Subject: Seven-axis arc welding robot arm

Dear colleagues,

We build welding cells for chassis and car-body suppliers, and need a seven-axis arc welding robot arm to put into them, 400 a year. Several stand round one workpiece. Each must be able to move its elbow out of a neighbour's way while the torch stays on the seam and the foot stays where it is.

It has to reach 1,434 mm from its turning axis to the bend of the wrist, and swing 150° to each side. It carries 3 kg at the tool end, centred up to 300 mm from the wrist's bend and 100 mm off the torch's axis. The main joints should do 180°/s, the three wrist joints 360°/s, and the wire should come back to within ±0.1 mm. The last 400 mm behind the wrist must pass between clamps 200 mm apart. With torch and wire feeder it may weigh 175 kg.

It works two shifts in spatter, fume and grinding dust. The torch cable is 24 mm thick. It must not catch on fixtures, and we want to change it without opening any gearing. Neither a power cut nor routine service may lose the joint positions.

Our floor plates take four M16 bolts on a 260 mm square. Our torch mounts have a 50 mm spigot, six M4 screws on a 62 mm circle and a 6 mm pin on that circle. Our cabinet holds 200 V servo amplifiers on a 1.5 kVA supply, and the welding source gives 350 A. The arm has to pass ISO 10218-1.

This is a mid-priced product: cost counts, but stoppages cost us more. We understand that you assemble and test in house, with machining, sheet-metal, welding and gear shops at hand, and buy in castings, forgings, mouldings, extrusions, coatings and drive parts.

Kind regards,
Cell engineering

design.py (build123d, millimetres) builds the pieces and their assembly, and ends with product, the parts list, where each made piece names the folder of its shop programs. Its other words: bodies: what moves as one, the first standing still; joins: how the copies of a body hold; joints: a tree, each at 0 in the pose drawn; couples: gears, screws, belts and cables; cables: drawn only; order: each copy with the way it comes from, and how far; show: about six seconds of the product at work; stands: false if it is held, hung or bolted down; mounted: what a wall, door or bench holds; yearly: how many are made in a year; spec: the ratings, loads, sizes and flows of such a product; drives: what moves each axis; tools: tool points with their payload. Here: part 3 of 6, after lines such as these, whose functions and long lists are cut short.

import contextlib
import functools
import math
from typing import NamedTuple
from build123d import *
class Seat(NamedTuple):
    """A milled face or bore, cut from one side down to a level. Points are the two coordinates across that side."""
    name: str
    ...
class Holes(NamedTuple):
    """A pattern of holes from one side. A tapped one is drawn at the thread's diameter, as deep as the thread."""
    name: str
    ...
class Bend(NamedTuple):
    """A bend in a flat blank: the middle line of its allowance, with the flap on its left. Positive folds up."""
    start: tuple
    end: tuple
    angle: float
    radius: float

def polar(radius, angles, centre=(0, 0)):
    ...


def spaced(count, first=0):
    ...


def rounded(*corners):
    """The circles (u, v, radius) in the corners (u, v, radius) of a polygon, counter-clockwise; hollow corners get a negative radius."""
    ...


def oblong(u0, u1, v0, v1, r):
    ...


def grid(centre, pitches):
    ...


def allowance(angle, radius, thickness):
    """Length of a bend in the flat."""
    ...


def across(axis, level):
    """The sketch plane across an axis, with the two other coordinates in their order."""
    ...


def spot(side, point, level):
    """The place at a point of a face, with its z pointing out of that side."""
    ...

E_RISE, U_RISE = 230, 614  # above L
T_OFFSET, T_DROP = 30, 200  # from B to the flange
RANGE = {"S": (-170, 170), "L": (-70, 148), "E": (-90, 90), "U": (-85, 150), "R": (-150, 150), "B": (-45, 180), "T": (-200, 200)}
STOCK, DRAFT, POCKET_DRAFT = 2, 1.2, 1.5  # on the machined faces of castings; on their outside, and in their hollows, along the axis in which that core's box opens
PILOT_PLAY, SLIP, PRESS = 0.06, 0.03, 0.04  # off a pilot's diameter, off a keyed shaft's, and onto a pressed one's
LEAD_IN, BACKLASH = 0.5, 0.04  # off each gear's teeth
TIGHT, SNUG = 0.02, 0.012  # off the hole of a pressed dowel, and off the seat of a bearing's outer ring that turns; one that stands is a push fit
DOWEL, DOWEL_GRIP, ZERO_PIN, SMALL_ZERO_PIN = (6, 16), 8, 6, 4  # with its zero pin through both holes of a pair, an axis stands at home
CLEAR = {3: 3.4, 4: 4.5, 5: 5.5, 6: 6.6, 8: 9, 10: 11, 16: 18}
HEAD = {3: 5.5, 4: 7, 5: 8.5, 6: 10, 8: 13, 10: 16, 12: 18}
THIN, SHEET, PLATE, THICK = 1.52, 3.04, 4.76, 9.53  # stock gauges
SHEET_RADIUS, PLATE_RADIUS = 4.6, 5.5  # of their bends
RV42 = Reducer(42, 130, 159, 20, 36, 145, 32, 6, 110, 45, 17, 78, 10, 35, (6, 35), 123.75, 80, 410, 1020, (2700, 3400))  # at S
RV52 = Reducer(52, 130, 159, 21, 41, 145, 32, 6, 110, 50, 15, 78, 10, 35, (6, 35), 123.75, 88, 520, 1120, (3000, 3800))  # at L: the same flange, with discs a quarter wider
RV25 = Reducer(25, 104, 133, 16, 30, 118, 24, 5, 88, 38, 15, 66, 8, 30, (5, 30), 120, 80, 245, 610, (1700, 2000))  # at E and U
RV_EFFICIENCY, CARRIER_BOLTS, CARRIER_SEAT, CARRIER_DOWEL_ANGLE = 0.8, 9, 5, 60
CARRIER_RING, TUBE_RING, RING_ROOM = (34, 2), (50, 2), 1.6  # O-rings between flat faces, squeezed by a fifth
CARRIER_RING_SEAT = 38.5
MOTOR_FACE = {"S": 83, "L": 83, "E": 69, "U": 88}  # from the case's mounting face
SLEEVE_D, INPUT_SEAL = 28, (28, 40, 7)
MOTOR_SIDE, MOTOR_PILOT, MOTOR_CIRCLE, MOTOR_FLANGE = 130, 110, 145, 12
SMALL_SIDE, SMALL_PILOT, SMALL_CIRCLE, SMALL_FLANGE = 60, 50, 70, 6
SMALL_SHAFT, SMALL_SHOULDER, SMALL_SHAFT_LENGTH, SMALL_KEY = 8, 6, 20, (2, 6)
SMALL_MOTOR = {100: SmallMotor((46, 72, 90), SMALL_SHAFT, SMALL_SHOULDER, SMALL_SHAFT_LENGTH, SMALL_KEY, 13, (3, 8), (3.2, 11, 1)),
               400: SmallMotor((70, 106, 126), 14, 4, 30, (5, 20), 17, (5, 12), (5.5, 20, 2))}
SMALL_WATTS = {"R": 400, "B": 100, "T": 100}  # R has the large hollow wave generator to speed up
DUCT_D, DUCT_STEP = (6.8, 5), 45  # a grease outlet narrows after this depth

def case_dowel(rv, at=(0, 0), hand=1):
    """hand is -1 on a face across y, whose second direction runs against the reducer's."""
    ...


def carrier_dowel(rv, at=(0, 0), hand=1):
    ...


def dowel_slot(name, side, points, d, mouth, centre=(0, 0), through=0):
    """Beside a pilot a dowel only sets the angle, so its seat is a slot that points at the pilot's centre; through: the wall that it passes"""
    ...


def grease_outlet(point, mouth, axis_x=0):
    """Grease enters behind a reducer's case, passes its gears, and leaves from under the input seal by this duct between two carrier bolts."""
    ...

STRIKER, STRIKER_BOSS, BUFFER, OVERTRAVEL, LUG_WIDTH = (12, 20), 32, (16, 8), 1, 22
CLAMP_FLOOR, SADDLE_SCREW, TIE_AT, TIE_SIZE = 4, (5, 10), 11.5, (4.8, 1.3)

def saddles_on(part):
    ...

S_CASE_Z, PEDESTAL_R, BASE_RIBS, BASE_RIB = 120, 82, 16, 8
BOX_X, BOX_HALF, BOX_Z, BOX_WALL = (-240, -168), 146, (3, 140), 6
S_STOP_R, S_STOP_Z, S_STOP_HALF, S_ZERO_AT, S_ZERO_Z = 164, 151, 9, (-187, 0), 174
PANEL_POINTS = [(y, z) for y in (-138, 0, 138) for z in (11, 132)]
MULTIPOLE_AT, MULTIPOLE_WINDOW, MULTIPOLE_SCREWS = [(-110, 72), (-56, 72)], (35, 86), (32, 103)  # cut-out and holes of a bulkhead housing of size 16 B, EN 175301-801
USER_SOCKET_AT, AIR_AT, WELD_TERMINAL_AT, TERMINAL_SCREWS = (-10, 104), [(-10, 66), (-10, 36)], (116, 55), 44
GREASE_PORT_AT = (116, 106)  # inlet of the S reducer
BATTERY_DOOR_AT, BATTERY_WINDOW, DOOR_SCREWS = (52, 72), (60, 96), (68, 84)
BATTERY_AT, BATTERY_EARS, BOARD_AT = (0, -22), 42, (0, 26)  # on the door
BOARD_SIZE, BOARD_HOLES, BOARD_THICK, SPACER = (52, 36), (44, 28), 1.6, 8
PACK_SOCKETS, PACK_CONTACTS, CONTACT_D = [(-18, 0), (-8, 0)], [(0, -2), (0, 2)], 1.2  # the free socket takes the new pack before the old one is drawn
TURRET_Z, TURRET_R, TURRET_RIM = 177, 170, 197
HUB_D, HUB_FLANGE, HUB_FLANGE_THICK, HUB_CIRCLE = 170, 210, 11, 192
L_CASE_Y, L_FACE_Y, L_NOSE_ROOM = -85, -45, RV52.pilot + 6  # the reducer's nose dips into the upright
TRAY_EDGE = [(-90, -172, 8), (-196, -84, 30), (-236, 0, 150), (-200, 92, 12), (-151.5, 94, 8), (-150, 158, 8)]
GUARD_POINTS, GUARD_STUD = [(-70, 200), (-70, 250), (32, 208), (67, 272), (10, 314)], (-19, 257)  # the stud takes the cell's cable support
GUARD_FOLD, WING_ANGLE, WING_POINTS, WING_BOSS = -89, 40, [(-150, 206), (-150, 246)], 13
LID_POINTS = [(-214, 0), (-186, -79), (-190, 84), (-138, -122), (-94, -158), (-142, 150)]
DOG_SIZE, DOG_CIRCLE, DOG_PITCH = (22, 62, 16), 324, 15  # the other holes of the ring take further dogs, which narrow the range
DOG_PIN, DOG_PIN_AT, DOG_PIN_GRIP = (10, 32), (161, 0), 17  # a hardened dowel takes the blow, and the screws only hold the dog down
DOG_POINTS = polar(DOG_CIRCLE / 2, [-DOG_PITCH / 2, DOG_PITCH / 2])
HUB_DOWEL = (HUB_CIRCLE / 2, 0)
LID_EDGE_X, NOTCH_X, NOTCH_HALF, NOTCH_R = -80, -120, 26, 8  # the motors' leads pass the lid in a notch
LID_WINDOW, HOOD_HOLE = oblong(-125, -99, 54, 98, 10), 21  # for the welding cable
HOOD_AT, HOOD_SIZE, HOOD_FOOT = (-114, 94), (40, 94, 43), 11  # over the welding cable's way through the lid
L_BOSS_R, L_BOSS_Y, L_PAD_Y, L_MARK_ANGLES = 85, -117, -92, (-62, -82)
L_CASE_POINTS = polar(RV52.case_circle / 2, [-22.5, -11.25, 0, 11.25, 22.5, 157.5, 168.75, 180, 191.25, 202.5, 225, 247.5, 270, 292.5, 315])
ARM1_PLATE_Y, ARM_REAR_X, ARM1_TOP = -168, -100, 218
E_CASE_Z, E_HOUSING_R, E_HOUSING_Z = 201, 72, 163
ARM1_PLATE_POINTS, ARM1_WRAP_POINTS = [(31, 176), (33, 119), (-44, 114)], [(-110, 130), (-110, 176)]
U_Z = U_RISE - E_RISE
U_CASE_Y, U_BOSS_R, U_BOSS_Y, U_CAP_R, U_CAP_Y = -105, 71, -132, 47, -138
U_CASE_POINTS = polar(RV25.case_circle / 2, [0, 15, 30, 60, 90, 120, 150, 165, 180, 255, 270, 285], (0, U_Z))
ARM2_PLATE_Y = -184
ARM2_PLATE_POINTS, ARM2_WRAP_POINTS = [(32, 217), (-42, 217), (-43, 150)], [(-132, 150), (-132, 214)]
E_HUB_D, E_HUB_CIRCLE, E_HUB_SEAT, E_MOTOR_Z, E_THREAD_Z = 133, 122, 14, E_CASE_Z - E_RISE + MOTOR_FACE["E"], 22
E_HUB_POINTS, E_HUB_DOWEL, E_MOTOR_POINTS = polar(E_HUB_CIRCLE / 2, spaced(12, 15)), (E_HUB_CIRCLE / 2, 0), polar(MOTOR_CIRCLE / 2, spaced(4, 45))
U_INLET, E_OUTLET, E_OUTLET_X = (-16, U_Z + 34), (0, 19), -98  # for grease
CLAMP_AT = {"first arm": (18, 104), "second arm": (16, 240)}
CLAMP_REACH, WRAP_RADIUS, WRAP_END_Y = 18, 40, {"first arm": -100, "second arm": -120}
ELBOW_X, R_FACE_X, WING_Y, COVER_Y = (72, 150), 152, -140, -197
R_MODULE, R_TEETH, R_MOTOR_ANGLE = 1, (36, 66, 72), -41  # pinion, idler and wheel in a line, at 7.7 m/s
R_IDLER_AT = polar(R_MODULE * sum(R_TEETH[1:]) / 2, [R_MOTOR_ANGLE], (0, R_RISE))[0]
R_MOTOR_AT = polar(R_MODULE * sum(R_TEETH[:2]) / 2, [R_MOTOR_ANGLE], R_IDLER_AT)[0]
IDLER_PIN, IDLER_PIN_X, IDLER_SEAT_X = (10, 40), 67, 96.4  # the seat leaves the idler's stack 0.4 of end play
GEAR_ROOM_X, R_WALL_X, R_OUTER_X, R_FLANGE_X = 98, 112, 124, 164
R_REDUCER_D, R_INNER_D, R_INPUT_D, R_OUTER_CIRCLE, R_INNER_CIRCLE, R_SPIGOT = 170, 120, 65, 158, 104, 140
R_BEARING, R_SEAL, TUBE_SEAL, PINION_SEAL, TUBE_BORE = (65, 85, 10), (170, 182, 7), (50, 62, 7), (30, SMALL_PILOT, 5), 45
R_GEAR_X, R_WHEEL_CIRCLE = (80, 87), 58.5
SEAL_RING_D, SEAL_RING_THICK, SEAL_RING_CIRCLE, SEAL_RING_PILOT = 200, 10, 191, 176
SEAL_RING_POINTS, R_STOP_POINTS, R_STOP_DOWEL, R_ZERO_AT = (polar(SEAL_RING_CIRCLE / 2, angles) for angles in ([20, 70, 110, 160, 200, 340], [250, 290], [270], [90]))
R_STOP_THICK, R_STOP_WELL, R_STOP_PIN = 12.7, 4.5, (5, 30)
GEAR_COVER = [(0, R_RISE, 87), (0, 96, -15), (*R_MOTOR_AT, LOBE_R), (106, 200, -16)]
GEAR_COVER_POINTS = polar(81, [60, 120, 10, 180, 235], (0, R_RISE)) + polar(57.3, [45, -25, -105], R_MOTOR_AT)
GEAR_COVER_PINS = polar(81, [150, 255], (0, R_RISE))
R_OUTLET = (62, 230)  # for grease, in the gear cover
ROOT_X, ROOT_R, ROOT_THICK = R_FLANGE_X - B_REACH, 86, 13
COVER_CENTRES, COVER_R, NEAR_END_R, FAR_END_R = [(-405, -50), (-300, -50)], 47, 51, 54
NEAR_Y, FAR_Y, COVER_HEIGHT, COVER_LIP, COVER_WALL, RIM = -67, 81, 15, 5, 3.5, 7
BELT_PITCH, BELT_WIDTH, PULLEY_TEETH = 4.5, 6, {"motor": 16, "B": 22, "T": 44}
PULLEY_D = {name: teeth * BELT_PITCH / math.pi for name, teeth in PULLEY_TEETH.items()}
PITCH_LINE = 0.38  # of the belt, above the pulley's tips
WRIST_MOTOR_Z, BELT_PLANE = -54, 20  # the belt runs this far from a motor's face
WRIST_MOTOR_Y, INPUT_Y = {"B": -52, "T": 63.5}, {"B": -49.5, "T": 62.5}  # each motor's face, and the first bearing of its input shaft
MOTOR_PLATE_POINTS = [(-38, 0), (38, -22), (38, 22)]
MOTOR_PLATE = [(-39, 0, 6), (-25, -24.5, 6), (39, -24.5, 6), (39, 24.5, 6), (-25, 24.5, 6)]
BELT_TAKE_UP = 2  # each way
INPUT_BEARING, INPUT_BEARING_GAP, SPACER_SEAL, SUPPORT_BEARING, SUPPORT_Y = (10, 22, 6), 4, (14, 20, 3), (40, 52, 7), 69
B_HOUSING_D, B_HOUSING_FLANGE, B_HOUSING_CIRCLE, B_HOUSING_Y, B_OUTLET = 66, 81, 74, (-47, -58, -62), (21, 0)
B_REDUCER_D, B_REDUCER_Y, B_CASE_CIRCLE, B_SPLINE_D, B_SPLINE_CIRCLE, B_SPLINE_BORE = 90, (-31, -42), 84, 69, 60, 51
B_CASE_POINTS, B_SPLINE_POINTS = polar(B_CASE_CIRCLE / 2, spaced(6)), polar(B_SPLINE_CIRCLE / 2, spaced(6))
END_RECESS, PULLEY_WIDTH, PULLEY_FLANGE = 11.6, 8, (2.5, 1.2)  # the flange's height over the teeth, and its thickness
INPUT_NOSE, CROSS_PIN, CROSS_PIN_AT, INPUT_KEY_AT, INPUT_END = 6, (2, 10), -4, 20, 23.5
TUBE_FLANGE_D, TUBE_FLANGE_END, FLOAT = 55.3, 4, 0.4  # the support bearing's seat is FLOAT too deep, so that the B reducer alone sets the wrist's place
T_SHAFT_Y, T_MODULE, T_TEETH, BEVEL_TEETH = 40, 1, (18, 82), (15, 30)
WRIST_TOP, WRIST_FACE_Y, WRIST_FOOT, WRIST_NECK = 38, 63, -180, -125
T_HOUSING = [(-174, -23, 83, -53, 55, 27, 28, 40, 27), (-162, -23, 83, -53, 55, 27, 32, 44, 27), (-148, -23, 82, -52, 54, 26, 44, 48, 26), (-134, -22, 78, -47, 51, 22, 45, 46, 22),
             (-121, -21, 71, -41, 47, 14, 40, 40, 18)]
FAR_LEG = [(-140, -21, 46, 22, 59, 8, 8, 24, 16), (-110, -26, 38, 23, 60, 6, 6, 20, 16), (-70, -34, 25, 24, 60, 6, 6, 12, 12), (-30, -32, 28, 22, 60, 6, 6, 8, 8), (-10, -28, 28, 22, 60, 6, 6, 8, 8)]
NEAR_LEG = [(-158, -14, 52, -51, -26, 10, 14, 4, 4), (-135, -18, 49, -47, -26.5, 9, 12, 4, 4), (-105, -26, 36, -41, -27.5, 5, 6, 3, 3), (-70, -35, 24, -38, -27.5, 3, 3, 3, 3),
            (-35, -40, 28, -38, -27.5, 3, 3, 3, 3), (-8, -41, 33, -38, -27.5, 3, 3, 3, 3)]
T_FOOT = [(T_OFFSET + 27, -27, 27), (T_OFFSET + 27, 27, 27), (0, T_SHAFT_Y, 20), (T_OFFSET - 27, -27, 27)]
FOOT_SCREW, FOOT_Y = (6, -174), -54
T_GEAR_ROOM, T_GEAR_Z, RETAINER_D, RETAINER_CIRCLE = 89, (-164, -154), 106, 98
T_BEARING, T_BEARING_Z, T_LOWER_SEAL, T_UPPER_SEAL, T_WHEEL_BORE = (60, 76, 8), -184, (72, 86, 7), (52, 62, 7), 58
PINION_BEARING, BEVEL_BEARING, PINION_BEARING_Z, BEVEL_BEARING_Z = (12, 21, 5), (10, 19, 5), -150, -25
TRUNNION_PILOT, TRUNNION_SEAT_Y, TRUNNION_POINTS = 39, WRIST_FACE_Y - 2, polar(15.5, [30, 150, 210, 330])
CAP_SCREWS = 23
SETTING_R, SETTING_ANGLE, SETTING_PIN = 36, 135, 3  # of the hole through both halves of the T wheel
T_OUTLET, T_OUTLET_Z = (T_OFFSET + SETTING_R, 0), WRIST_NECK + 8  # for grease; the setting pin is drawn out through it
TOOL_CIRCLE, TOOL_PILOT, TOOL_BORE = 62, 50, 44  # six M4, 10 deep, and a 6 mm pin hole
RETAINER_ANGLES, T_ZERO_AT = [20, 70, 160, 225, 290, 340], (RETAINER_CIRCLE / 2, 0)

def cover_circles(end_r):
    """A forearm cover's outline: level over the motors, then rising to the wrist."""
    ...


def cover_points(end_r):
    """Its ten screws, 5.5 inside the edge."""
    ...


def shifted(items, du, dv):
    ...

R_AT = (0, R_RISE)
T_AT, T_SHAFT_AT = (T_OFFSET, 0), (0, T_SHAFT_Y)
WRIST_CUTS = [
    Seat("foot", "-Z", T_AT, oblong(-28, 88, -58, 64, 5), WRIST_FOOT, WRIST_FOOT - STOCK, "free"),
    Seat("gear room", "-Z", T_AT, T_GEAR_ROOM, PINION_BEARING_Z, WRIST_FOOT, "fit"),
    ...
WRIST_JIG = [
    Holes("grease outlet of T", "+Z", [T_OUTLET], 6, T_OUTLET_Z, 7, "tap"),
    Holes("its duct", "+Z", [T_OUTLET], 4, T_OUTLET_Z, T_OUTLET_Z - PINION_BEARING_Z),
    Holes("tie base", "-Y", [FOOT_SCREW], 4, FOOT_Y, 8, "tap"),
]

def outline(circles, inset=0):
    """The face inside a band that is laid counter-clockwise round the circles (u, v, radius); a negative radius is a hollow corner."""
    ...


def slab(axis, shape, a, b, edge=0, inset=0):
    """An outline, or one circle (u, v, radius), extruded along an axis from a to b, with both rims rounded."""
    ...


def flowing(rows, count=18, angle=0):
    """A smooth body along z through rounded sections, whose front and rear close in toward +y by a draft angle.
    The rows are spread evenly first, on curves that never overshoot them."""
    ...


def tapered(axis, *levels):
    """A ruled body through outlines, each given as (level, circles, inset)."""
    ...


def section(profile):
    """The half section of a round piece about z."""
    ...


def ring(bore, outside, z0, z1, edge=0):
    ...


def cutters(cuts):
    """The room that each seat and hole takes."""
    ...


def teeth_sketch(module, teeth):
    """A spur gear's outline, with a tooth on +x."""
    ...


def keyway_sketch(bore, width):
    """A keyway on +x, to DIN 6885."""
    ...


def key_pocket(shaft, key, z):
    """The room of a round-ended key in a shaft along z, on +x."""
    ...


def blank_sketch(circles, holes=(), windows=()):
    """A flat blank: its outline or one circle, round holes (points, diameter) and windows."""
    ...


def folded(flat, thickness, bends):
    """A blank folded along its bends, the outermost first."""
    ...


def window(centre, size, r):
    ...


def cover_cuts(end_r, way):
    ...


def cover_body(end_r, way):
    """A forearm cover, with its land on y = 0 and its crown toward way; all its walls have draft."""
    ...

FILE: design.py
def cover_casting(end_r, way):
    circles, top = cover_circles(end_r), COVER_HEIGHT - COVER_WALL
    with BuildPart() as room:
        add(tapered("Y", (-way * (STOCK + 1), circles, RIM - 0.5), (way * (top - 3), circles, RIM + 0.5), (way * top, circles, RIM + 3.5)))
        for point in cover_points(end_r):
            with Locations(spot("+Y" if way > 0 else "-Y", point, -way * (STOCK + 2))):
                Cone(8.5, 10, COVER_HEIGHT + 2, align=(Align.CENTER, Align.CENTER, Align.MIN), mode=Mode.SUBTRACT)
    with BuildPart() as part:
        add(cover_body(end_r, way))
        add(room.part, mode=Mode.SUBTRACT)
    return part.part


def make_right_cover():
    with BuildPart() as part:
        add(cover_casting(NEAR_END_R, -1))
        add(cutters(cover_cuts(NEAR_END_R, -1)), mode=Mode.SUBTRACT)
    return part.part


def make_left_cover():
    with BuildPart() as part:
        add(cover_casting(FAR_END_R, 1))
        add(cutters(cover_cuts(FAR_END_R, 1)), mode=Mode.SUBTRACT)
    return part.part


@functools.cache
def wrist_casting():
    with BuildPart() as part:
        add([flowing(T_HOUSING, 7), flowing(FAR_LEG, 9), flowing(NEAR_LEG, 9)])
        add([slab("Z", T_FOOT, WRIST_FOOT - STOCK, WRIST_FOOT + 13),
             slab("Y", oblong(52, 68, WRIST_FOOT + 1, WRIST_FOOT + 15, 2), FOOT_Y - 1.5, -45),  # pad for the T mark
             slab("Z", (*T_SHAFT_AT, 17.5), WRIST_FOOT + 5, WRIST_NECK - 5),
             slab("Z", rounded((-30, 20, 14), (30, 20, 14), (30, 61, 5), (-30, 61, 5)), -26, WRIST_TOP + STOCK),  # bevel box
             slab("Y", (0, 0, 38), 53, WRIST_FACE_Y + STOCK, 1.5),
             slab("Y", (0, 0, B_REDUCER_D / 2 + 4), -46, B_REDUCER_Y[0] + 7),
             slab("Z", (*T_OUTLET, 7), WRIST_NECK - 18, T_OUTLET_Z, 1.5)])  # grease boss
    return part.part


def make_wrist_body():
    with BuildPart() as part:
        add(wrist_casting())
        add(cutters(WRIST_CUTS + WRIST_JIG), mode=Mode.SUBTRACT)
    return part.part


# ================================================================ turned pieces, each about z
def turned(profile, cuts=()):
    with BuildPart() as part:
        revolve(section(profile), Axis.Z)
        if cuts:
            add(cutters(cuts), mode=Mode.SUBTRACT)
    return part.part


def geared(profile, module, teeth, z0, z1, cuts=(), motor=None):
    """A turned blank with its teeth hobbed from z0 to z1, and a keyway if it sits on a motor."""
    outside = max(r for r, *_ in profile)
    with BuildSketch() as gaps:
        Circle(outside + 1)
        add(teeth_sketch(module, teeth), mode=Mode.SUBTRACT)
    with BuildPart() as part:
        revolve(section([(r + 0.2 * (r == outside), *rest) for r, *rest in profile]), Axis.Z)
        extrude(across("Z", z0) * gaps.sketch, z1 - z0, mode=Mode.SUBTRACT)
        if motor:
            extrude(keyway_sketch(motor.shaft, motor.key[0]), 100, both=True, mode=Mode.SUBTRACT)
        if cuts:
            add(cutters(cuts), mode=Mode.SUBTRACT)
    return part.part


def pilot(d):
    """The radius of a spigot for a bore of this diameter."""
    return (d - PILOT_PLAY) / 2


# S hub: carries the S motor and the turret on the reducer's carrier
HUB_Z = (RV42.face - CARRIER_SEAT, TURRET_Z - S_CASE_Z - HUB_FLANGE_THICK, TURRET_Z - S_CASE_Z, RV42.face + RV42.wall, MOTOR_FACE["S"])
HUB_TURN, HUB_RISER, HUB_DUCT_Z = -90, (-76, 0), HUB_Z[2] - HUB_FLANGE_THICK / 2  # it is turned so that its grease outlet rises on the turret's left
S_HUB = [(RV42.carrier / 2, HUB_Z[0], LEAD_IN), (68, HUB_Z[0], 1), (68, HUB_Z[1]), (HUB_FLANGE / 2, HUB_Z[1], 1), (HUB_FLANGE / 2, HUB_Z[2], 1), (pilot(HUB_D), HUB_Z[2]),
         (pilot(HUB_D), HUB_Z[4], 1), (MOTOR_PILOT / 2, HUB_Z[4], LEAD_IN), (MOTOR_PILOT / 2, HUB_Z[3]), (INPUT_SEAL[1] / 2, HUB_Z[3], LEAD_IN),
         (INPUT_SEAL[1] / 2, HUB_Z[3] - INPUT_SEAL[2]), (SLEEVE_D / 2 + 2.5, HUB_Z[3] - INPUT_SEAL[2]), (SLEEVE_D / 2 + 2.5, RV42.face + RING_ROOM),
         (CARRIER_RING_SEAT / 2, RV42.face + RING_ROOM), (CARRIER_RING_SEAT / 2, RV42.face), (RV42.carrier / 2, RV42.face)]
S_HUB_CUTS = [
    Holes("carrier bolts", "+Z", polar(RV42.bolt_circle / 2, spaced(CARRIER_BOLTS)), CLEAR[RV42.bolt], HUB_Z[3], RV42.wall),
    Holes("turret screws", "+Z", polar(HUB_CIRCLE / 2, spaced(8, 22.5)), CLEAR[8], HUB_Z[2], HUB_FLANGE_THICK),
    Holes("motor screws", "+Z", polar(MOTOR_CIRCLE / 2, spaced(4, 45)), 8, HUB_Z[4], 16, "tap"),
    dowel_slot("carrier dowel", "+Z", carrier_dowel(RV42), DOWEL[0], HUB_Z[3], through=RV42.wall),
    dowel_slot("turret dowel", "+Z", polar(HUB_DOWEL[0], [-HUB_TURN]), DOWEL[0], HUB_Z[2], through=HUB_FLANGE_THICK),
    Holes("hose fitting", "+Z", [HUB_RISER], 10, HUB_Z[4], 13, "tap"),
    Holes("its duct", "+Z", [HUB_RISER], DUCT_D[1], HUB_Z[4] - 13, HUB_Z[4] - 14 - HUB_DUCT_Z),
]
S_HUB_JIG = grease_outlet((0, HUB_DUCT_Z), -HUB_FLANGE / 2)


def make_s_hub():
    return turned(S_HUB, S_HUB_CUTS + S_HUB_JIG)


# E hub: z from the reducer case's mounting face; the seal stands in a collar, so that the grease duct passes under it into the arm
E_HUB_Z = (RV25.face - CARRIER_SEAT, E_HUB_SEAT + E_RISE - E_CASE_Z, RV25.face + RV25.wall, RV25.face + RV25.wall + INPUT_SEAL[2])
E_HUB = [(RV25.carrier / 2, E_HUB_Z[0], LEAD_IN), (E_HUB_D / 2, E_HUB_Z[0], LEAD_IN), (E_HUB_D / 2, E_HUB_Z[1], LEAD_IN), (pilot(MOTOR_PILOT), E_HUB_Z[1]), (pilot(MOTOR_PILOT), E_HUB_Z[2], 1),
         (23.5, E_HUB_Z[2]), (23.5, E_HUB_Z[3], LEAD_IN), (INPUT_SEAL[1] / 2, E_HUB_Z[3], LEAD_IN), (INPUT_SEAL[1] / 2, E_HUB_Z[2]), (SLEEVE_D / 2 + 2.5, E_HUB_Z[2]),
         (SLEEVE_D / 2 + 2.5, RV25.face + RING_ROOM), (CARRIER_RING_SEAT / 2, RV25.face + RING_ROOM), (CARRIER_RING_SEAT / 2, RV25.face), (RV25.carrier / 2, RV25.face)]
E_HUB_CUTS = [
    Holes("carrier bolts", "+Z", polar(RV25.bolt_circle / 2, spaced(CARRIER_BOLTS)), CLEAR[RV25.bolt], E_HUB_Z[2], RV25.wall),
    Holes("arm screws", "+Z", E_HUB_POINTS, CLEAR[6], E_HUB_Z[1], E_HUB_Z[1] - E_HUB_Z[0]),
    dowel_slot("carrier dowel", "+Z", carrier_dowel(RV25), DOWEL[0], E_HUB_Z[2], through=RV25.wall),
    dowel_slot("arm dowel", "+Z", [E_HUB_DOWEL], DOWEL[0], E_HUB_Z[1], through=E_HUB_Z[1] - E_HUB_Z[0]),
]
E_HUB_JIG = [Holes("grease duct", "-X", [(0, E_OUTLET[1] + E_RISE - E_CASE_Z)], DUCT_D[1], -MOTOR_PILOT / 2, (MOTOR_PILOT - SLEEVE_D) / 2 - 2)]


def make_e_hub():
    return turned(E_HUB, E_HUB_CUTS + E_HUB_JIG)


# clamp rings: the case screws pull them against the flange of the L and U reducers, whose dowel keeps their threads in line
L_RING = ring(RV52.pilot + 0.6, 2 * L_BOSS_R, RV52.step, L_FACE_Y - L_CASE_Y - 2, 0.8)
U_RING = ring(RV25.pilot + 0.6, 2 * U_BOSS_R, RV25.step, RV25.face - CARRIER_SEAT - 2, 0.8)
L_RING_CUTS = [Holes("case screws", "+Z", [(u, -v) for u, v in L_CASE_POINTS], RV52.case_screw, L_RING[2][1], L_RING[2][1] - RV52.step, "tap through"),
               Holes("dowel", "+Z", case_dowel(RV52), RV52.dowel[0], L_RING[2][1], L_RING[2][1] - RV52.step, "ream through")]
U_RING_CUTS = [Holes("case screws", "+Z", [(u, U_Z - v) for u, v in U_CASE_POINTS], RV25.case_screw, U_RING[2][1], U_RING[2][1] - RV25.step, "tap through"),
               Holes("dowel", "+Z", case_dowel(RV25), RV25.dowel[0], U_RING[2][1], U_RING[2][1] - RV25.step, "ream through")]


def make_l_clamp_ring():
    return turned(L_RING, L_RING_CUTS)


def make_u_clamp_ring():
    return turned(U_RING, U_RING_CUTS)


SEAL_RING = [(R_REDUCER_D / 2 + 0.5, -3), (pilot(SEAL_RING_PILOT), -3, LEAD_IN), (pilot(SEAL_RING_PILOT), 0), (SEAL_RING_D / 2, 0), (SEAL_RING_D / 2, SEAL_RING_THICK, LEAD_IN),
             (R_SEAL[1] / 2, SEAL_RING_THICK, LEAD_IN), (R_SEAL[1] / 2, SEAL_RING_THICK - R_SEAL[2]), (R_REDUCER_D / 2 + 0.5, SEAL_RING_THICK - R_SEAL[2])]
SEAL_RING_CUTS = [Holes(name, "+Z", points, d, SEAL_RING_THICK, SEAL_RING_THICK, kind) for name, points, d, kind in (
    ("screws", SEAL_RING_POINTS, CLEAR[4], "through"), ("stop screws", R_STOP_POINTS, CLEAR[5], "through"),
    ("stop dowel", R_STOP_DOWEL, R_STOP_PIN[0], "ream through"), ("zero pin", R_ZERO_AT, SMALL_ZERO_PIN, "ream through"))]


def make_r_seal_ring():
    return turned(SEAL_RING, SEAL_RING_CUTS)


# guide tube: turns with the forearm and keeps the cables off the fast wave generator; an O-ring seals its flange and presses it home
TUBE_LENGTH = 108
GUIDE_TUBE = [(TUBE_BORE / 2, -TUBE_LENGTH, 1), (TUBE_SEAL[0] / 2, -TUBE_LENGTH, 1), (TUBE_SEAL[0] / 2, RING_ROOM), (TUBE_FLANGE_D / 2, RING_ROOM),
              (TUBE_FLANGE_D / 2, TUBE_FLANGE_END, 0.3), (TUBE_BORE / 2, TUBE_FLANGE_END, 1)]


def make_guide_tube():
    return turned(GUIDE_TUBE)


# R gears
R_MOTOR_X, ROOT_BREAK = ELBOW_X[0] - THICK, 0.8  # the inside corners of hardened pieces are filled
END_GAP = 0.3  # a hub stands beyond its shaft, so that the end washer clamps it
R_PINION_Z, SHAFT_GRIP = tuple(x - R_MOTOR_X for x in R_GEAR_X), SMALL_SHAFT_LENGTH + END_GAP
R_TIPS = tuple(R_MODULE * (teeth / 2 + 1) for teeth in R_TEETH)
R_MOTOR = SMALL_MOTOR[SMALL_WATTS["R"]]
R_HUB_R, R_HUB_Z = 13, (R_MOTOR.shoulder, R_MOTOR.length + END_GAP)
R_PINION = [(R_MOTOR.shaft / 2, R_HUB_Z[0], 0.3), (PINION_SEAL[0] / 2, R_HUB_Z[0], ROOT_BREAK), (PINION_SEAL[0] / 2, R_PINION_Z[0] - 1), (PINION_SEAL[0] / 2 + 1, R_PINION_Z[0]),
            (R_TIPS[0], R_PINION_Z[0]), (R_TIPS[0], R_PINION_Z[1]), (R_HUB_R, R_PINION_Z[1], ROOT_BREAK), (R_HUB_R, R_HUB_Z[1], LEAD_IN), (R_MOTOR.shaft / 2, R_HUB_Z[1])]
INPUT_SPAN = 2 * INPUT_BEARING[2] + INPUT_BEARING_GAP
IDLER_X, IDLER_BORE_R, IDLER_HUB_R = ELBOW_X[0] + INPUT_BEARING_GAP, (INPUT_BEARING[1] - SNUG) / 2, 15
R_IDLER = [(IDLER_BORE_R, IDLER_X, 0.3), (IDLER_HUB_R, IDLER_X, LEAD_IN), (IDLER_HUB_R, R_GEAR_X[0], ROOT_BREAK), (R_TIPS[1], R_GEAR_X[0]), (R_TIPS[1], R_GEAR_X[1]),
           (IDLER_HUB_R, R_GEAR_X[1], ROOT_BREAK), (IDLER_HUB_R, IDLER_X + INPUT_SPAN, LEAD_IN), (IDLER_BORE_R, IDLER_X + INPUT_SPAN, 0.3)]
# the wheel stops just short of the wave generator, so that its skirt clamps the bearing's inner ring
R_INPUT_X, R_WHEEL_PILOT, R_SKIRT_R = GEAR_ROOM_X - 5, (R_INPUT_D + SLIP) / 2, 34.5

R_WHEEL = [(26, R_GEAR_X[0]), (R_TIPS[2], R_GEAR_X[0]), (R_TIPS[2], R_GEAR_X[1]), (R_SKIRT_R, R_GEAR_X[1]), (R_SKIRT_R, GEAR_ROOM_X, 0.3),
           (R_WHEEL_PILOT, GEAR_ROOM_X, 0.3), (R_WHEEL_PILOT, R_INPUT_X - 0.1), (26, R_INPUT_X - 0.1)]
R_WHEEL_CUTS = [Holes("screws", "-Z", polar(R_WHEEL_CIRCLE / 2, spaced(6)), CLEAR[3], R_GEAR_X[0], R_INPUT_X - R_GEAR_X[0])]


def make_r_pinion():
    return geared(R_PINION, R_MODULE, R_TEETH[0], *R_PINION_Z, motor=R_MOTOR)


def make_r_idler():
    return geared(R_IDLER, R_MODULE, R_TEETH[1], *R_GEAR_X)


def make_r_wheel():
    return geared(R_WHEEL, R_MODULE, R_TEETH[2], *R_GEAR_X, R_WHEEL_CUTS)


# pulleys for the round-toothed belts of 4.5 mm pitch
PULLEY_TIP, GROOVE_D, GROOVE_DEPTH = {name: d / 2 - PITCH_LINE for name, d in PULLEY_D.items()}, 3.175, 1.8
GROOVE_CIRCLE_R = {name: tip - GROOVE_DEPTH + GROOVE_D / 2 for name, tip in PULLEY_TIP.items()}
MOTOR_TEETH_Z = (BELT_PLANE - PULLEY_WIDTH / 2, BELT_PLANE + PULLEY_WIDTH / 2 + 0.5)
DRIVEN_PLANE = {axis: BELT_PLANE + abs(WRIST_MOTOR_Y[axis] - y) for axis, y in INPUT_Y.items()}
DRIVEN_TEETH_Z = {axis: (plane - PULLEY_WIDTH / 2 - 0.5, plane + PULLEY_WIDTH / 2) for axis, plane in DRIVEN_PLANE.items()}
INPUT_GRIP = INPUT_END + END_GAP


def motor_pulley():
    """Its flange keeps the belt from running inward."""
    (low, high), tip, (rise, thick) = MOTOR_TEETH_Z, PULLEY_TIP["motor"], PULLEY_FLANGE
    return [(SMALL_SHAFT / 2, SMALL_SHOULDER, 0.3), (7.5, SMALL_SHOULDER, 0.3), (7.5, low - thick), (tip + rise, low - thick), (tip + rise, low, 0.3), (tip, low), (tip, high),
            (END_RECESS / 2, high, 0.3), (END_RECESS / 2, SHAFT_GRIP), (SMALL_SHAFT / 2, SHAFT_GRIP)]


def driven_pulley(axis):
    """Its flange keeps the belt from running outward."""
    (low, high), tip, (rise, thick) = DRIVEN_TEETH_Z[axis], PULLEY_TIP[axis], PULLEY_FLANGE
    recess = END_RECESS / 2 + 2 if axis == "B" else tip - 6
    return [(SMALL_SHAFT / 2, INPUT_SPAN, 0.3), (6.8, INPUT_SPAN), (6.8, low), (tip, low), (tip, high), (tip + rise, high, 0.3), (tip + rise, high + thick),
            (recess, high + thick, LEAD_IN), (recess, INPUT_GRIP), (SMALL_SHAFT / 2, INPUT_GRIP)]


def pulley(profile, name, z0, z1):
    with BuildPart() as part:
        revolve(section(profile), Axis.Z)
        with BuildSketch(across("Z", z0)):
            with PolarLocations(GROOVE_CIRCLE_R[name], PULLEY_TEETH[name]):
                Circle(GROOVE_D / 2)
        extrude(amount=z1 - z0, mode=Mode.SUBTRACT)
        extrude(keyway_sketch(SMALL_SHAFT, SMALL_KEY[0]), 100, both=True, mode=Mode.SUBTRACT)
    return part.part


def make_motor_pulley():
    return pulley(motor_pulley(), "motor", *MOTOR_TEETH_Z)


def make_b_pulley():
    return pulley(driven_pulley("B"), "B", *DRIVEN_TEETH_Z["B"])


def make_t_pulley():
    return pulley(driven_pulley("T"), "T", *DRIVEN_TEETH_Z["T"])


# input shaft of B and of T, and their two housings; z runs outward from the inner bearing
def journal(d):
    """The radius of a k5 seat for a bearing of this bore."""
    return (d + (0.006 if d < 10 else 0.01)) / 2


KEYED_R, NOSE_R, NOSE_Z = (SMALL_SHAFT - SLIP) / 2, (INPUT_NOSE - SLIP) / 2, (-12, -1.5)
INPUT_SHAFT = [(0, NOSE_Z[0]), (NOSE_R, NOSE_Z[0], 0.3), (NOSE_R, NOSE_Z[1]), (6.5, NOSE_Z[1]), (6.5, 0), (journal(INPUT_BEARING[0]), 0), (journal(INPUT_BEARING[0]), INPUT_SPAN - 0.2, 0.3),
               (KEYED_R, INPUT_SPAN - 0.2), (KEYED_R, INPUT_END, 0.3), (0, INPUT_END)]
INPUT_SHAFT_CUTS = [Holes("end screw", "+Z", [(0, 0)], 3, INPUT_END, 8, "tap"), Holes("cross pin", "+X", [(0, CROSS_PIN_AT)], CROSS_PIN[0], INPUT_NOSE / 2, INPUT_NOSE)]
# the spacer carries the end screw's clamp from one inner ring to the other, and is the seal's track
INPUT_SPACER = ring(INPUT_BEARING[0] + 0.05, SPACER_SEAL[0], 0, INPUT_BEARING_GAP, 0.3)


def make_input_spacer():
    return turned(INPUT_SPACER)


def make_input_shaft():
    with BuildPart() as part:
        revolve(section(INPUT_SHAFT), Axis.Z)
        add(cutters(INPUT_SHAFT_CUTS), mode=Mode.SUBTRACT)
        add(key_pocket(SMALL_SHAFT, SMALL_KEY, INPUT_KEY_AT), mode=Mode.SUBTRACT)
    return part.part


def input_bores(z0, z1):
    """Two bearing seats, from the outer end inward. The shoulder between them holds the seal, and is a little narrower than the spacer."""
    r, seal_r, low, high = INPUT_BEARING[1] / 2, SPACER_SEAL[1] / 2, INPUT_BEARING[2], INPUT_SPAN - INPUT_BEARING[2] - 0.02
    return [(r, z1, 0.3), (r, high), (seal_r, high, 0.3), (seal_r, low), (r, low), (r, z0, 0.3)]


B_HOUSING_Z = tuple(INPUT_Y["B"] - y for y in B_HOUSING_Y)
B_HOUSING = [(pilot(B_SPLINE_BORE), B_HOUSING_Z[0] - 1.5, 0.3), (pilot(B_SPLINE_BORE), B_HOUSING_Z[0]), (pilot(B_HOUSING_D), B_HOUSING_Z[0], LEAD_IN), (pilot(B_HOUSING_D), B_HOUSING_Z[1]),
             (B_HOUSING_FLANGE / 2, B_HOUSING_Z[1]), (B_HOUSING_FLANGE / 2, B_HOUSING_Z[2], LEAD_IN), (15, B_HOUSING_Z[2]), (15, INPUT_SPAN, LEAD_IN), *input_bores(B_HOUSING_Z[0] - 1.5, INPUT_SPAN)]
B_HOUSING_CUTS = [
    Holes("reducer screws", "+Z", B_SPLINE_POINTS, CLEAR[3], B_HOUSING_Z[2], B_HOUSING_Z[2] - B_HOUSING_Z[0]),
    Holes("forearm screws", "+Z", polar(B_HOUSING_CIRCLE / 2, spaced(4, 45)), CLEAR[4], B_HOUSING_Z[2], B_HOUSING_Z[2] - B_HOUSING_Z[1]),
    Holes("grease outlet", "+Z", [B_OUTLET], 6, B_HOUSING_Z[2], B_HOUSING_Z[2] - B_HOUSING_Z[0] + 1.5, "tap through"),
]
TRUNNION_Z = (TRUNNION_SEAT_Y - INPUT_Y["T"], SUPPORT_Y - INPUT_Y["T"], SUPPORT_Y + SUPPORT_BEARING[2] - INPUT_Y["T"])
TRUNNION_END, TRUNNION_WELL = TRUNNION_Z[2] + 2, 4
TRUNNION = [(pilot(TRUNNION_PILOT), TRUNNION_Z[0], LEAD_IN), (pilot(TRUNNION_PILOT), TRUNNION_Z[1] - 2), (19.9, TRUNNION_Z[1] - 1), (journal(SUPPORT_BEARING[0]), TRUNNION_Z[1]),
            (journal(SUPPORT_BEARING[0]), TRUNNION_Z[2]), (21.8, TRUNNION_Z[2]), (21.8, TRUNNION_END, 0.3), *input_bores(TRUNNION_Z[0], TRUNNION_END)]
TRUNNION_CUTS = [
    Holes("screw wells", "+Z", TRUNNION_POINTS, 6, TRUNNION_END, TRUNNION_WELL, "spot"),
    Holes("screws", "+Z", TRUNNION_POINTS, CLEAR[3], TRUNNION_END - TRUNNION_WELL, TRUNNION_END - TRUNNION_WELL - TRUNNION_Z[0]),
]


def make_b_housing():
    return turned(B_HOUSING, B_HOUSING_CUTS)


def make_trunnion():
    return turned(TRUNNION, TRUNNION_CUTS)


# T train in the wrist
T_TIPS, PINION_Z = tuple(T_MODULE * (teeth / 2 + 1) for teeth in T_TEETH), (T_GEAR_Z[0] - 1, T_GEAR_Z[1] + 1)
BEVEL_HUB_Z, BEVEL_TOP_Z, T_KEY_AT = BEVEL_BEARING_Z + BEVEL_BEARING[2], -7, -13
T_SHAFT = [(0, PINION_Z[0]), (T_TIPS[0], PINION_Z[0]), (T_TIPS[0], PINION_Z[1]), (7, PINION_Z[1]), (7, PINION_BEARING_Z), (journal(PINION_BEARING[0]), PINION_BEARING_Z),
           (journal(PINION_BEARING[0]), PINION_BEARING_Z + 6), (5.85, PINION_BEARING_Z + 7), (5.85, BEVEL_BEARING_Z), (journal(BEVEL_BEARING[0]), BEVEL_BEARING_Z),
           (journal(BEVEL_BEARING[0]), BEVEL_HUB_Z - 0.2, 0.3), (KEYED_R, BEVEL_HUB_Z - 0.2), (KEYED_R, BEVEL_TOP_Z - END_GAP, 0.3), (0, BEVEL_TOP_Z - END_GAP)]
T_SHAFT_CUTS = [Holes("end screw", "+Z", [(0, 0)], 3, BEVEL_TOP_Z - END_GAP, 8, "tap")]
T_HUB_Z = T_BEARING_Z + T_BEARING[2]
# The wheel is split. Four springs twist its free half against the other flank of the pinion's teeth, with 3.3 N m, so that the mesh has no play.
# The pockets take the springs at their free length, with the free half turned back; a pin spanner then winds it up until the setting pin goes through both halves.
# That pin holds the teeth in line while they enter the mesh, and a limit pin in a wider hole keeps the halves from unwinding when the flange is taken out
T_SPLIT_Z, SCISSOR_BORE, SCISSOR_R, SCISSOR_SPRINGS = sum(T_GEAR_Z) / 2, 56, 34.3, 4
SPRING_D, SPRING_WIRE, SPRING_COILS, SPRING_FITTED, SPRING_FREE = 4, 0.7, 7, 11, 13.5
SCISSOR_WIND = math.degrees((SPRING_FREE - SPRING_FITTED + 0.25) / SCISSOR_R)
SCISSOR_PIN, SETTING_HOLE, SPANNER_HOLES = polar(SCISSOR_R, [45]), polar(SETTING_R, [SETTING_ANGLE]), polar(SETTING_R, spaced(2, 60))
CIRCLIP, CIRCLIP_GROOVE, CIRCLIP_Z = (5.5, 7.3, 2), (53, 2.15), T_GEAR_Z[1] + 0.1  # to DIN 471: its width, lugs and thickness, and its groove
T_WHEEL = [(T_WHEEL_BORE / 2, T_HUB_Z, LEAD_IN), (32.5, T_HUB_Z), (32.5, T_GEAR_Z[0], ROOT_BREAK), (T_TIPS[1], T_GEAR_Z[0]), (T_TIPS[1], T_SPLIT_Z), (T_WHEEL_BORE / 2, T_SPLIT_Z, 0.3)]
T_SCISSOR = [(SCISSOR_BORE / 2, T_SPLIT_Z, 0.3), (T_TIPS[1], T_SPLIT_Z), (T_TIPS[1], T_GEAR_Z[1]), (SCISSOR_BORE / 2, T_GEAR_Z[1], 0.3)]


def scissor_cuts(way, pin_hole):
    """Each half seats one end of every spring, and is clear of the other; way is 1 for the fixed half, whose pockets open upward."""
    side, seat, thick = "+Z" if way > 0 else "-Z", -way * (SPRING_FITTED / 2 + 0.1), T_GEAR_Z[1] - T_SPLIT_Z
    pocket = oblong(SCISSOR_R - 3.2, SCISSOR_R + 3.2, seat, seat + way * (SPRING_FREE + 0.7), 1.7)
    pockets = [[(*tuple(Vector(u, v).rotate(Axis.Z, turn))[:2], r) for u, v, r in pocket] for turn in spaced(SCISSOR_SPRINGS)]
    return [*(Seat("spring pocket", side, (0, 0), circles, T_SPLIT_Z - way * (SPRING_D / 2 + 0.05), T_SPLIT_Z) for circles in pockets),
            Holes("limit pin", side, SCISSOR_PIN, pin_hole, T_SPLIT_Z, thick), Holes("setting pin", side, SETTING_HOLE, SETTING_PIN, T_SPLIT_Z, thick, "ream through")]


T_WHEEL_CUTS = scissor_cuts(1, CROSS_PIN[0])
T_SCISSOR_CUTS = [*scissor_cuts(-1, CROSS_PIN[0] + 0.5), Holes("spanner holes", "-Z", SPANNER_HOLES, 2.5, T_SPLIT_Z, T_GEAR_Z[1] - T_SPLIT_Z)]
SCISSOR_LAND_R, SCISSOR_LAND_TOP = (SCISSOR_BORE - SLIP) / 2, T_GEAR_Z[1] + 7
TOOL_FLANGE = [(TOOL_PILOT / 2, -T_DROP, LEAD_IN), (T_LOWER_SEAL[0] / 2, -T_DROP, 0.8), (T_LOWER_SEAL[0] / 2, T_BEARING_Z - 3, 0.8), (32, T_BEARING_Z - 3), (32, T_BEARING_Z),
               (journal(T_BEARING[0]), T_BEARING_Z), (journal(T_BEARING[0]), T_HUB_Z - 0.2, LEAD_IN), ((T_WHEEL_BORE + PRESS) / 2, T_HUB_Z - 0.2), ((T_WHEEL_BORE + PRESS) / 2, T_SPLIT_Z - 0.3, LEAD_IN),
               (SCISSOR_LAND_R, T_SPLIT_Z - 0.3), (SCISSOR_LAND_R, SCISSOR_LAND_TOP, 1), (T_UPPER_SEAL[0] / 2, SCISSOR_LAND_TOP),
               (T_UPPER_SEAL[0] / 2, WRIST_NECK - 1, 0.8), (TOOL_BORE / 2, WRIST_NECK - 1, 1), (TOOL_BORE / 2, 6 - T_DROP), (TOOL_PILOT / 2, 6 - T_DROP)]
TOOL_POINTS, TOOL_PIN = polar(TOOL_CIRCLE / 2, spaced(6, 30)), (TOOL_CIRCLE / 2, 0)
TOOL_FLANGE_CUTS = [Holes("tool screws", "-Z", TOOL_POINTS, 4, -T_DROP, 10, "tap"), Holes("pin hole", "-Z", [TOOL_PIN], 6 - TIGHT, -T_DROP, 6, "ream")]
# the retainer's spigot ends just short of the bearing, so that the clamp ring squeezes the outer ring against the lip
RETAINER_Z, BEARING_LIP_R, T_RING_THICK = (3 - T_DROP, WRIST_FOOT - THIN, T_BEARING_Z - 5, T_HUB_Z - 0.2), 35.5, 3
RETAINER = [(T_LOWER_SEAL[1] / 2, RETAINER_Z[0], LEAD_IN), (RETAINER_D / 2, RETAINER_Z[0], LEAD_IN), (RETAINER_D / 2, RETAINER_Z[1]), (pilot(T_GEAR_ROOM), RETAINER_Z[1]),
            (pilot(T_GEAR_ROOM), RETAINER_Z[3], LEAD_IN), (T_BEARING[1] / 2, RETAINER_Z[3], 0.3), (T_BEARING[1] / 2, T_BEARING_Z), (BEARING_LIP_R, T_BEARING_Z), (BEARING_LIP_R, T_BEARING_Z - 2.5),
            (37, T_BEARING_Z - 2.5), (37, RETAINER_Z[2]), (T_LOWER_SEAL[1] / 2, RETAINER_Z[2])]
T_RING, T_RING_POINTS = ring(2 * BEARING_LIP_R, T_GEAR_ROOM - 0.4, 0, T_RING_THICK, 0.2), polar((T_BEARING[1] + T_GEAR_ROOM) / 4, spaced(8, 22.5))
T_RING_CUTS = [Holes("screws", "+Z", T_RING_POINTS, CLEAR[3], T_RING_THICK, T_RING_THICK)]
RETAINER_POINTS = polar(RETAINER_CIRCLE / 2, RETAINER_ANGLES)
RETAINER_CUTS = [Holes("screws", "-Z", RETAINER_POINTS, CLEAR[4], RETAINER_Z[0], RETAINER_Z[1] - RETAINER_Z[0]),
                 Holes("zero pin", "-Z", [T_ZERO_AT], CLEAR[SMALL_ZERO_PIN], RETAINER_Z[0], RETAINER_Z[1] - RETAINER_Z[0]),
                 Holes("clamp ring's screws", "+Z", T_RING_POINTS, 3, RETAINER_Z[3], 7, "tap")]


def make_t_shaft():
    with BuildPart() as part:
        add(geared(T_SHAFT, T_MODULE, T_TEETH[0], *PINION_Z, T_SHAFT_CUTS))
        add(key_pocket(SMALL_SHAFT, SMALL_KEY, T_KEY_AT), mode=Mode.SUBTRACT)
    return part.part


def make_t_wheel():
    return geared(T_WHEEL, T_MODULE, T_TEETH[1], T_GEAR_Z[0], T_SPLIT_Z, T_WHEEL_CUTS)


def make_t_scissor_wheel():
    return geared(T_SCISSOR, T_MODULE, T_TEETH[1], T_SPLIT_Z, T_GEAR_Z[1], T_SCISSOR_CUTS)


def make_scissor_spring():
    return turned(ring(SPRING_D - 2 * SPRING_WIRE, SPRING_D, 0, SPRING_FITTED))


def make_tool_flange():
    with BuildPart() as part:
        add(turned(TOOL_FLANGE, TOOL_FLANGE_CUTS))
        revolve(section(ring(CIRCLIP_GROOVE[0], SCISSOR_BORE + 2, CIRCLIP_Z, CIRCLIP_Z + CIRCLIP_GROOVE[1])), Axis.Z, mode=Mode.SUBTRACT)
    return part.part


def make_t_clamp_ring():
    return turned(T_RING, T_RING_CUTS)


def make_t_retainer():
    return turned(RETAINER, RETAINER_CUTS)


# ================================================================ plate and sheet, each with its underside on z = 0
# the dog's nose is a wedge, whose flanks lie flat on each buffer
DOG_WELL, DOG_HOLES, NOSE_DROP, NOSE_ANGLE = 9, shifted(DOG_POINTS, -S_STOP_R, 0), 16, 180 - RANGE["S"][1] - OVERTRAVEL
NOSE_HALF = [((S_STOP_R + x) * math.sin(math.radians(NOSE_ANGLE)) - S_STOP_HALF - BUFFER[1]) / math.cos(math.radians(NOSE_ANGLE)) for x in (-DOG_SIZE[0] / 2, DOG_SIZE[0] / 2)]
DOG_NOSE = rounded(*((x * DOG_SIZE[0] / 2, y * NOSE_HALF[x > 0], 2) for x, y in ((-1, -1), (1, -1), (1, 1), (-1, 1))))
DOG_CUTS = [
    Holes("screw wells", "-Z", DOG_HOLES, HEAD[8] + 0.5, 0, DOG_WELL, "spot"),
    Holes("screws", "-Z", DOG_HOLES, CLEAR[8], DOG_WELL, DOG_SIZE[2] - DOG_WELL),
    Holes("dowel", "+Z", shifted([DOG_PIN_AT], -S_STOP_R, 0), DOG_PIN[0], DOG_SIZE[2], DOG_PIN[1] - DOG_PIN_GRIP + 1, "ream"),
]


def make_s_dog():
    with BuildPart() as part:
        Box(*DOG_SIZE, align=(Align.CENTER, Align.CENTER, Align.MIN))
        fillet(part.edges().filter_by(Axis.Z), 2)
        extrude(outline(DOG_NOSE), NOSE_DROP, dir=(0, 0, -1))
        add(cutters(DOG_CUTS), mode=Mode.SUBTRACT)
    return part.part


class Blank(NamedTuple):
    """A sheet piece: what the laser cuts, what the brake folds, and what is drilled or milled afterwards."""
    thickness: float
    circles: list
    holes: list = []
    windows: list = []
    bends: list = []
    cuts: list = []


def sheet(blank):
    with BuildPart() as part:
        add(folded(blank_sketch(blank.circles, blank.holes, blank.windows), blank.thickness, blank.bends))
        if blank.cuts:
            add(cutters(blank.cuts), mode=Mode.SUBTRACT)
    return part.part


def tapped(name, points, d, thickness, pitch=0):
    return Holes(name, "+Z", points, d, thickness, thickness, "tap through", pitch)


GEAR_COVER_BLANK = Blank(THICK, GEAR_COVER, cuts=[
    Seat("motor pilot", "+Z", R_MOTOR_AT, SMALL_PILOT, -1, THICK, "fit through"),
    Seat("seal seat", "+Z", R_AT, TUBE_SEAL[1], THICK - TUBE_SEAL[2], THICK, "fit"),
    Seat("tube bore", "+Z", R_AT, TUBE_SEAL[0] + 3, -1, THICK - TUBE_SEAL[2], "through"),
    Seat("idler pin", "+Z", R_IDLER_AT, IDLER_PIN[0], THICK - (ELBOW_X[0] - IDLER_PIN_X) - 0.5, THICK, "fit"),
    Holes("screws", "+Z", GEAR_COVER_POINTS, CLEAR[4], THICK, THICK),
    Holes("pins", "+Z", GEAR_COVER_PINS, 4.1, THICK, THICK),
    tapped("motor screws", polar(SMALL_CIRCLE / 2, spaced(4, 45), R_MOTOR_AT), 4, THICK),
    tapped("grease outlet", [R_OUTLET], 10, THICK),
], holes=[([R_MOTOR_AT, R_AT], SMALL_PILOT - 2 * STOCK)])


def make_gear_cover():
    return sheet(GEAR_COVER_BLANK)


MULTIPOLE_POINTS = [point for at in MULTIPOLE_AT for point in grid(at, MULTIPOLE_SCREWS)]
TERMINAL_POINTS = [(WELD_TERMINAL_AT[0], WELD_TERMINAL_AT[1] + way * TERMINAL_SCREWS / 2) for way in (-1, 1)]
PANEL_BLANK = Blank(PLATE, oblong(-BOX_HALF, BOX_HALF, *BOX_Z, 4), [(PANEL_POINTS, CLEAR[5]), ([WELD_TERMINAL_AT], 24)],
                    [window(at, MULTIPOLE_WINDOW, 3) for at in MULTIPOLE_AT] + [window(BATTERY_DOOR_AT, BATTERY_WINDOW, 3)], cuts=[
    tapped("connector screws", MULTIPOLE_POINTS + grid(BATTERY_DOOR_AT, DOOR_SCREWS) + TERMINAL_POINTS, 4, PLATE),
    tapped("user socket and air inlets", [USER_SOCKET_AT, *AIR_AT], 20, PLATE, 1.5), tapped("grease port", [GREASE_PORT_AT], 12, PLATE, 1)])
BOARD_POINTS, STANDOFF_D = grid(BOARD_AT, BOARD_HOLES), 4.2
BATTERY_POINTS = [(BATTERY_AT[0], BATTERY_AT[1] + way * BATTERY_EARS / 2) for way in (-1, 1)]
DOOR_BLANK = Blank(SHEET, window((0, 0), (80, 106), 5), [(grid((0, 0), DOOR_SCREWS), CLEAR[4])],
                   cuts=[Holes("standoffs", "+Z", BOARD_POINTS, STANDOFF_D, SHEET, SHEET), tapped("battery screws", BATTERY_POINTS, 3, SHEET)])


def make_connector_panel():
    return sheet(PANEL_BLANK)


def make_battery_door():
    return sheet(DOOR_BLANK)


def make_battery_board():
    with BuildPart() as part:
        with BuildSketch():
            RectangleRounded(*BOARD_SIZE, 2)
            with GridLocations(*BOARD_HOLES, 2, 2):
                Circle(1.6, mode=Mode.SUBTRACT)
            with Locations(*[point for at in PACK_SOCKETS for point in shifted(PACK_CONTACTS, *at)]):
                Circle(CONTACT_D / 2, mode=Mode.SUBTRACT)
        extrude(amount=BOARD_THICK)
    return part.part


def guard_blank():
    """The turret's side plate, with a wing that follows the tray toward the rear."""
    end, low, high = -160, 186, 266
    circles = rounded((end, low, 3), (38, low, 10), (83, 262, 12), (83, 290, 12), (16, 336, 16), (-58, high, 20), (end, high, 3))
    return Blank(SHEET, circles, [(GUARD_POINTS + WING_POINTS, CLEAR[6]), ([GUARD_STUD], CLEAR[8])], bends=[Bend((GUARD_FOLD, low), (GUARD_FOLD, high), -WING_ANGLE, SHEET_RADIUS)])


def make_turret_guard():
    return sheet(guard_blank())


HOOD_POINTS = grid(HOOD_AT, (HOOD_SIZE[0] + HOOD_FOOT + 2, HOOD_SIZE[1] - 22))
LID_BLANK = Blank(PLATE, rounded((LID_EDGE_X, 158, 3), (LID_EDGE_X, NOTCH_HALF, 3), (NOTCH_X, NOTCH_HALF, NOTCH_R), (NOTCH_X, -NOTCH_HALF, NOTCH_R), (LID_EDGE_X, -NOTCH_HALF, 3), (LID_EDGE_X, -172, 2), *TRAY_EDGE),
                  [(LID_POINTS, CLEAR[5]), ([S_ZERO_AT], ZERO_PIN + 2)], [LID_WINDOW],
                  cuts=[tapped("hood screws", HOOD_POINTS, 4, PLATE), tapped("cable saddle", [clamp.at for clamp in saddles_on("lid")], SADDLE_SCREW[0], PLATE)])
HOOD_RADIUS, FLAP_GAP, HOOD_HOLE_Z = 1.5, 3, 18  # the hole's height over the flap's end


def make_tray_lid():
    return sheet(LID_BLANK)


def hood_blank():
    """A hat over the welding cable, drawn with its top in the flat; the cable leaves by the flap at its right end."""
    width, length, height = HOOD_SIZE
    radius = HOOD_RADIUS
    bend, corner = allowance(90, radius, THIN), radius + THIN
    top, wall, foot = width / 2 - corner, height - 2 * corner, HOOD_FOOT - radius
    edge, half = top + 2 * bend + wall + foot, length / 2
    tip = -half - FLAP_GAP - bend - (height - corner - 1)
    circles = rounded((-edge, -half, 2), (-top + 1, -half, 0.5), (-top + 1, tip, 2), (top - 1, tip, 2), (top - 1, -half, 0.5), (edge, -half, 2), (edge, half, 2), (-edge, half, 2))
    screw = edge - HOOD_FOOT + (HOOD_FOOT + 2) / 2
    bends = [Bend((way * u, way * half), (way * u, -way * half), angle, radius) for u, angle in ((top + 1.5 * bend + wall, 90), (top + bend / 2, -90)) for way in (1, -1)]
    flap = Bend((top, -half - FLAP_GAP - bend / 2), (-top, -half - FLAP_GAP - bend / 2), -90, radius)
    return Blank(THIN, circles, [(grid((0, 0), (2 * screw, length - 22)), CLEAR[4]), ([(0, tip + HOOD_HOLE_Z)], HOOD_HOLE)], bends=[flap, *bends])


def make_cable_hood():
    return sheet(hood_blank())


def arm_plate_blank(arm):
    """The plate over an arm's cable channel: it wraps round the back, and two tongues lean in beside the conduit."""
    face_y, points, wrap_points = {"first arm": (ARM1_PLATE_Y, ARM1_PLATE_POINTS, ARM1_WRAP_POINTS), "second arm": (ARM2_PLATE_Y, ARM2_PLATE_POINTS, ARM2_WRAP_POINTS)}[arm]
    start, bend = ARM_REAR_X + WRAP_RADIUS, allowance(90, WRAP_RADIUS, SHEET)

    def unrolled(y):
        return start - bend - (y - face_y - WRAP_RADIUS)

    end = unrolled(WRAP_END_Y[arm])
    if arm == "first arm":
        low, high = 118, 186
        circles = rounded((end, low, 4), (-54, low, 3), (-54, 106, 3), (-44, 96, 2), (-44, 20, 5), (-31, 20, 5), (-26, 84, 22), (26, 84, 22), (31, 20, 5), (44, 20, 5), (44, high, 10), (end, high, 4))
        tongues = Bend((44, 90), (-44, 90), -15, SHEET_RADIUS)
    else:
        low, high = 138, 227
        circles = rounded((end, low, 4), (-8, low, 8), (44, 186, 8), (44, 304, 5), (30, 304, 5), (25, 263, 20), (-25, 263, 20), (-30, 304, 5), (-44, 304, 5), (-44, 240, 4), (-54, high, 6), (end, high, 4))
        tongues = Bend((-44, 257), (44, 257), -9, SHEET_RADIUS)
    return Blank(SHEET, circles, [(points + [(unrolled(y), z) for y, z in wrap_points], CLEAR[6]), ([(way * CLAMP_AT[arm][0], CLAMP_AT[arm][1]) for way in (1, -1)], CLEAR[5])],
                 bends=[tongues, Bend((start - bend / 2, low), (start - bend / 2, high), -90, WRAP_RADIUS)])


def make_first_arm_plate():
    return sheet(arm_plate_blank("first arm"))


def make_second_arm_plate():
    return sheet(arm_plate_blank("second arm"))


# slots let the motor slide to tension its belt
MOTOR_PLATE_BLANK = Blank(PLATE, MOTOR_PLATE, [([(0, 0)], SMALL_PILOT + 0.4)], [[(u - BELT_TAKE_UP, v, 2.4), (u + BELT_TAKE_UP, v, 2.4)] for u, v in MOTOR_PLATE_POINTS],
                          cuts=[tapped("motor screws", polar(SMALL_CIRCLE / 2, spaced(4, 45)), 4, PLATE)])
CAP_BLANK = Blank(PLATE, [(-CAP_SCREWS, 0, 6), (0, -0.5, 19), (CAP_SCREWS, 0, 6), (0, 1, 19)], [([(x, 0) for x in (-CAP_SCREWS, CAP_SCREWS)], CLEAR[4])], cuts=[tapped("grease inlet", [(0, 0)], 6, PLATE)])

SHIM_BLANK = Blank(THIN, T_FOOT, [([T_AT], T_GEAR_ROOM + 0.4), (shifted([*RETAINER_POINTS, T_ZERO_AT], *T_AT), CLEAR[4])])  # also closes the pinion's room


# the forearm's dog meets this plate just beyond each end of the R range
R_STOP_BLANK = Blank(R_STOP_THICK, [(*R_STOP_POINTS[0], 7), (0, -40, 65), (*R_STOP_POINTS[1], 7), (0, 0, -ROOT_R - 2)], cuts=[
    Holes("screw wells", "+Z", R_STOP_POINTS, HEAD[5] + 1, R_STOP_THICK, R_STOP_WELL, "spot"),
    Holes("screws", "+Z", R_STOP_POINTS, CLEAR[5], R_STOP_THICK - R_STOP_WELL, R_STOP_THICK - R_STOP_WELL),
    Holes("dowel", "+Z", R_STOP_DOWEL, R_STOP_PIN[0], R_STOP_THICK, R_STOP_THICK, "ream through"),
])
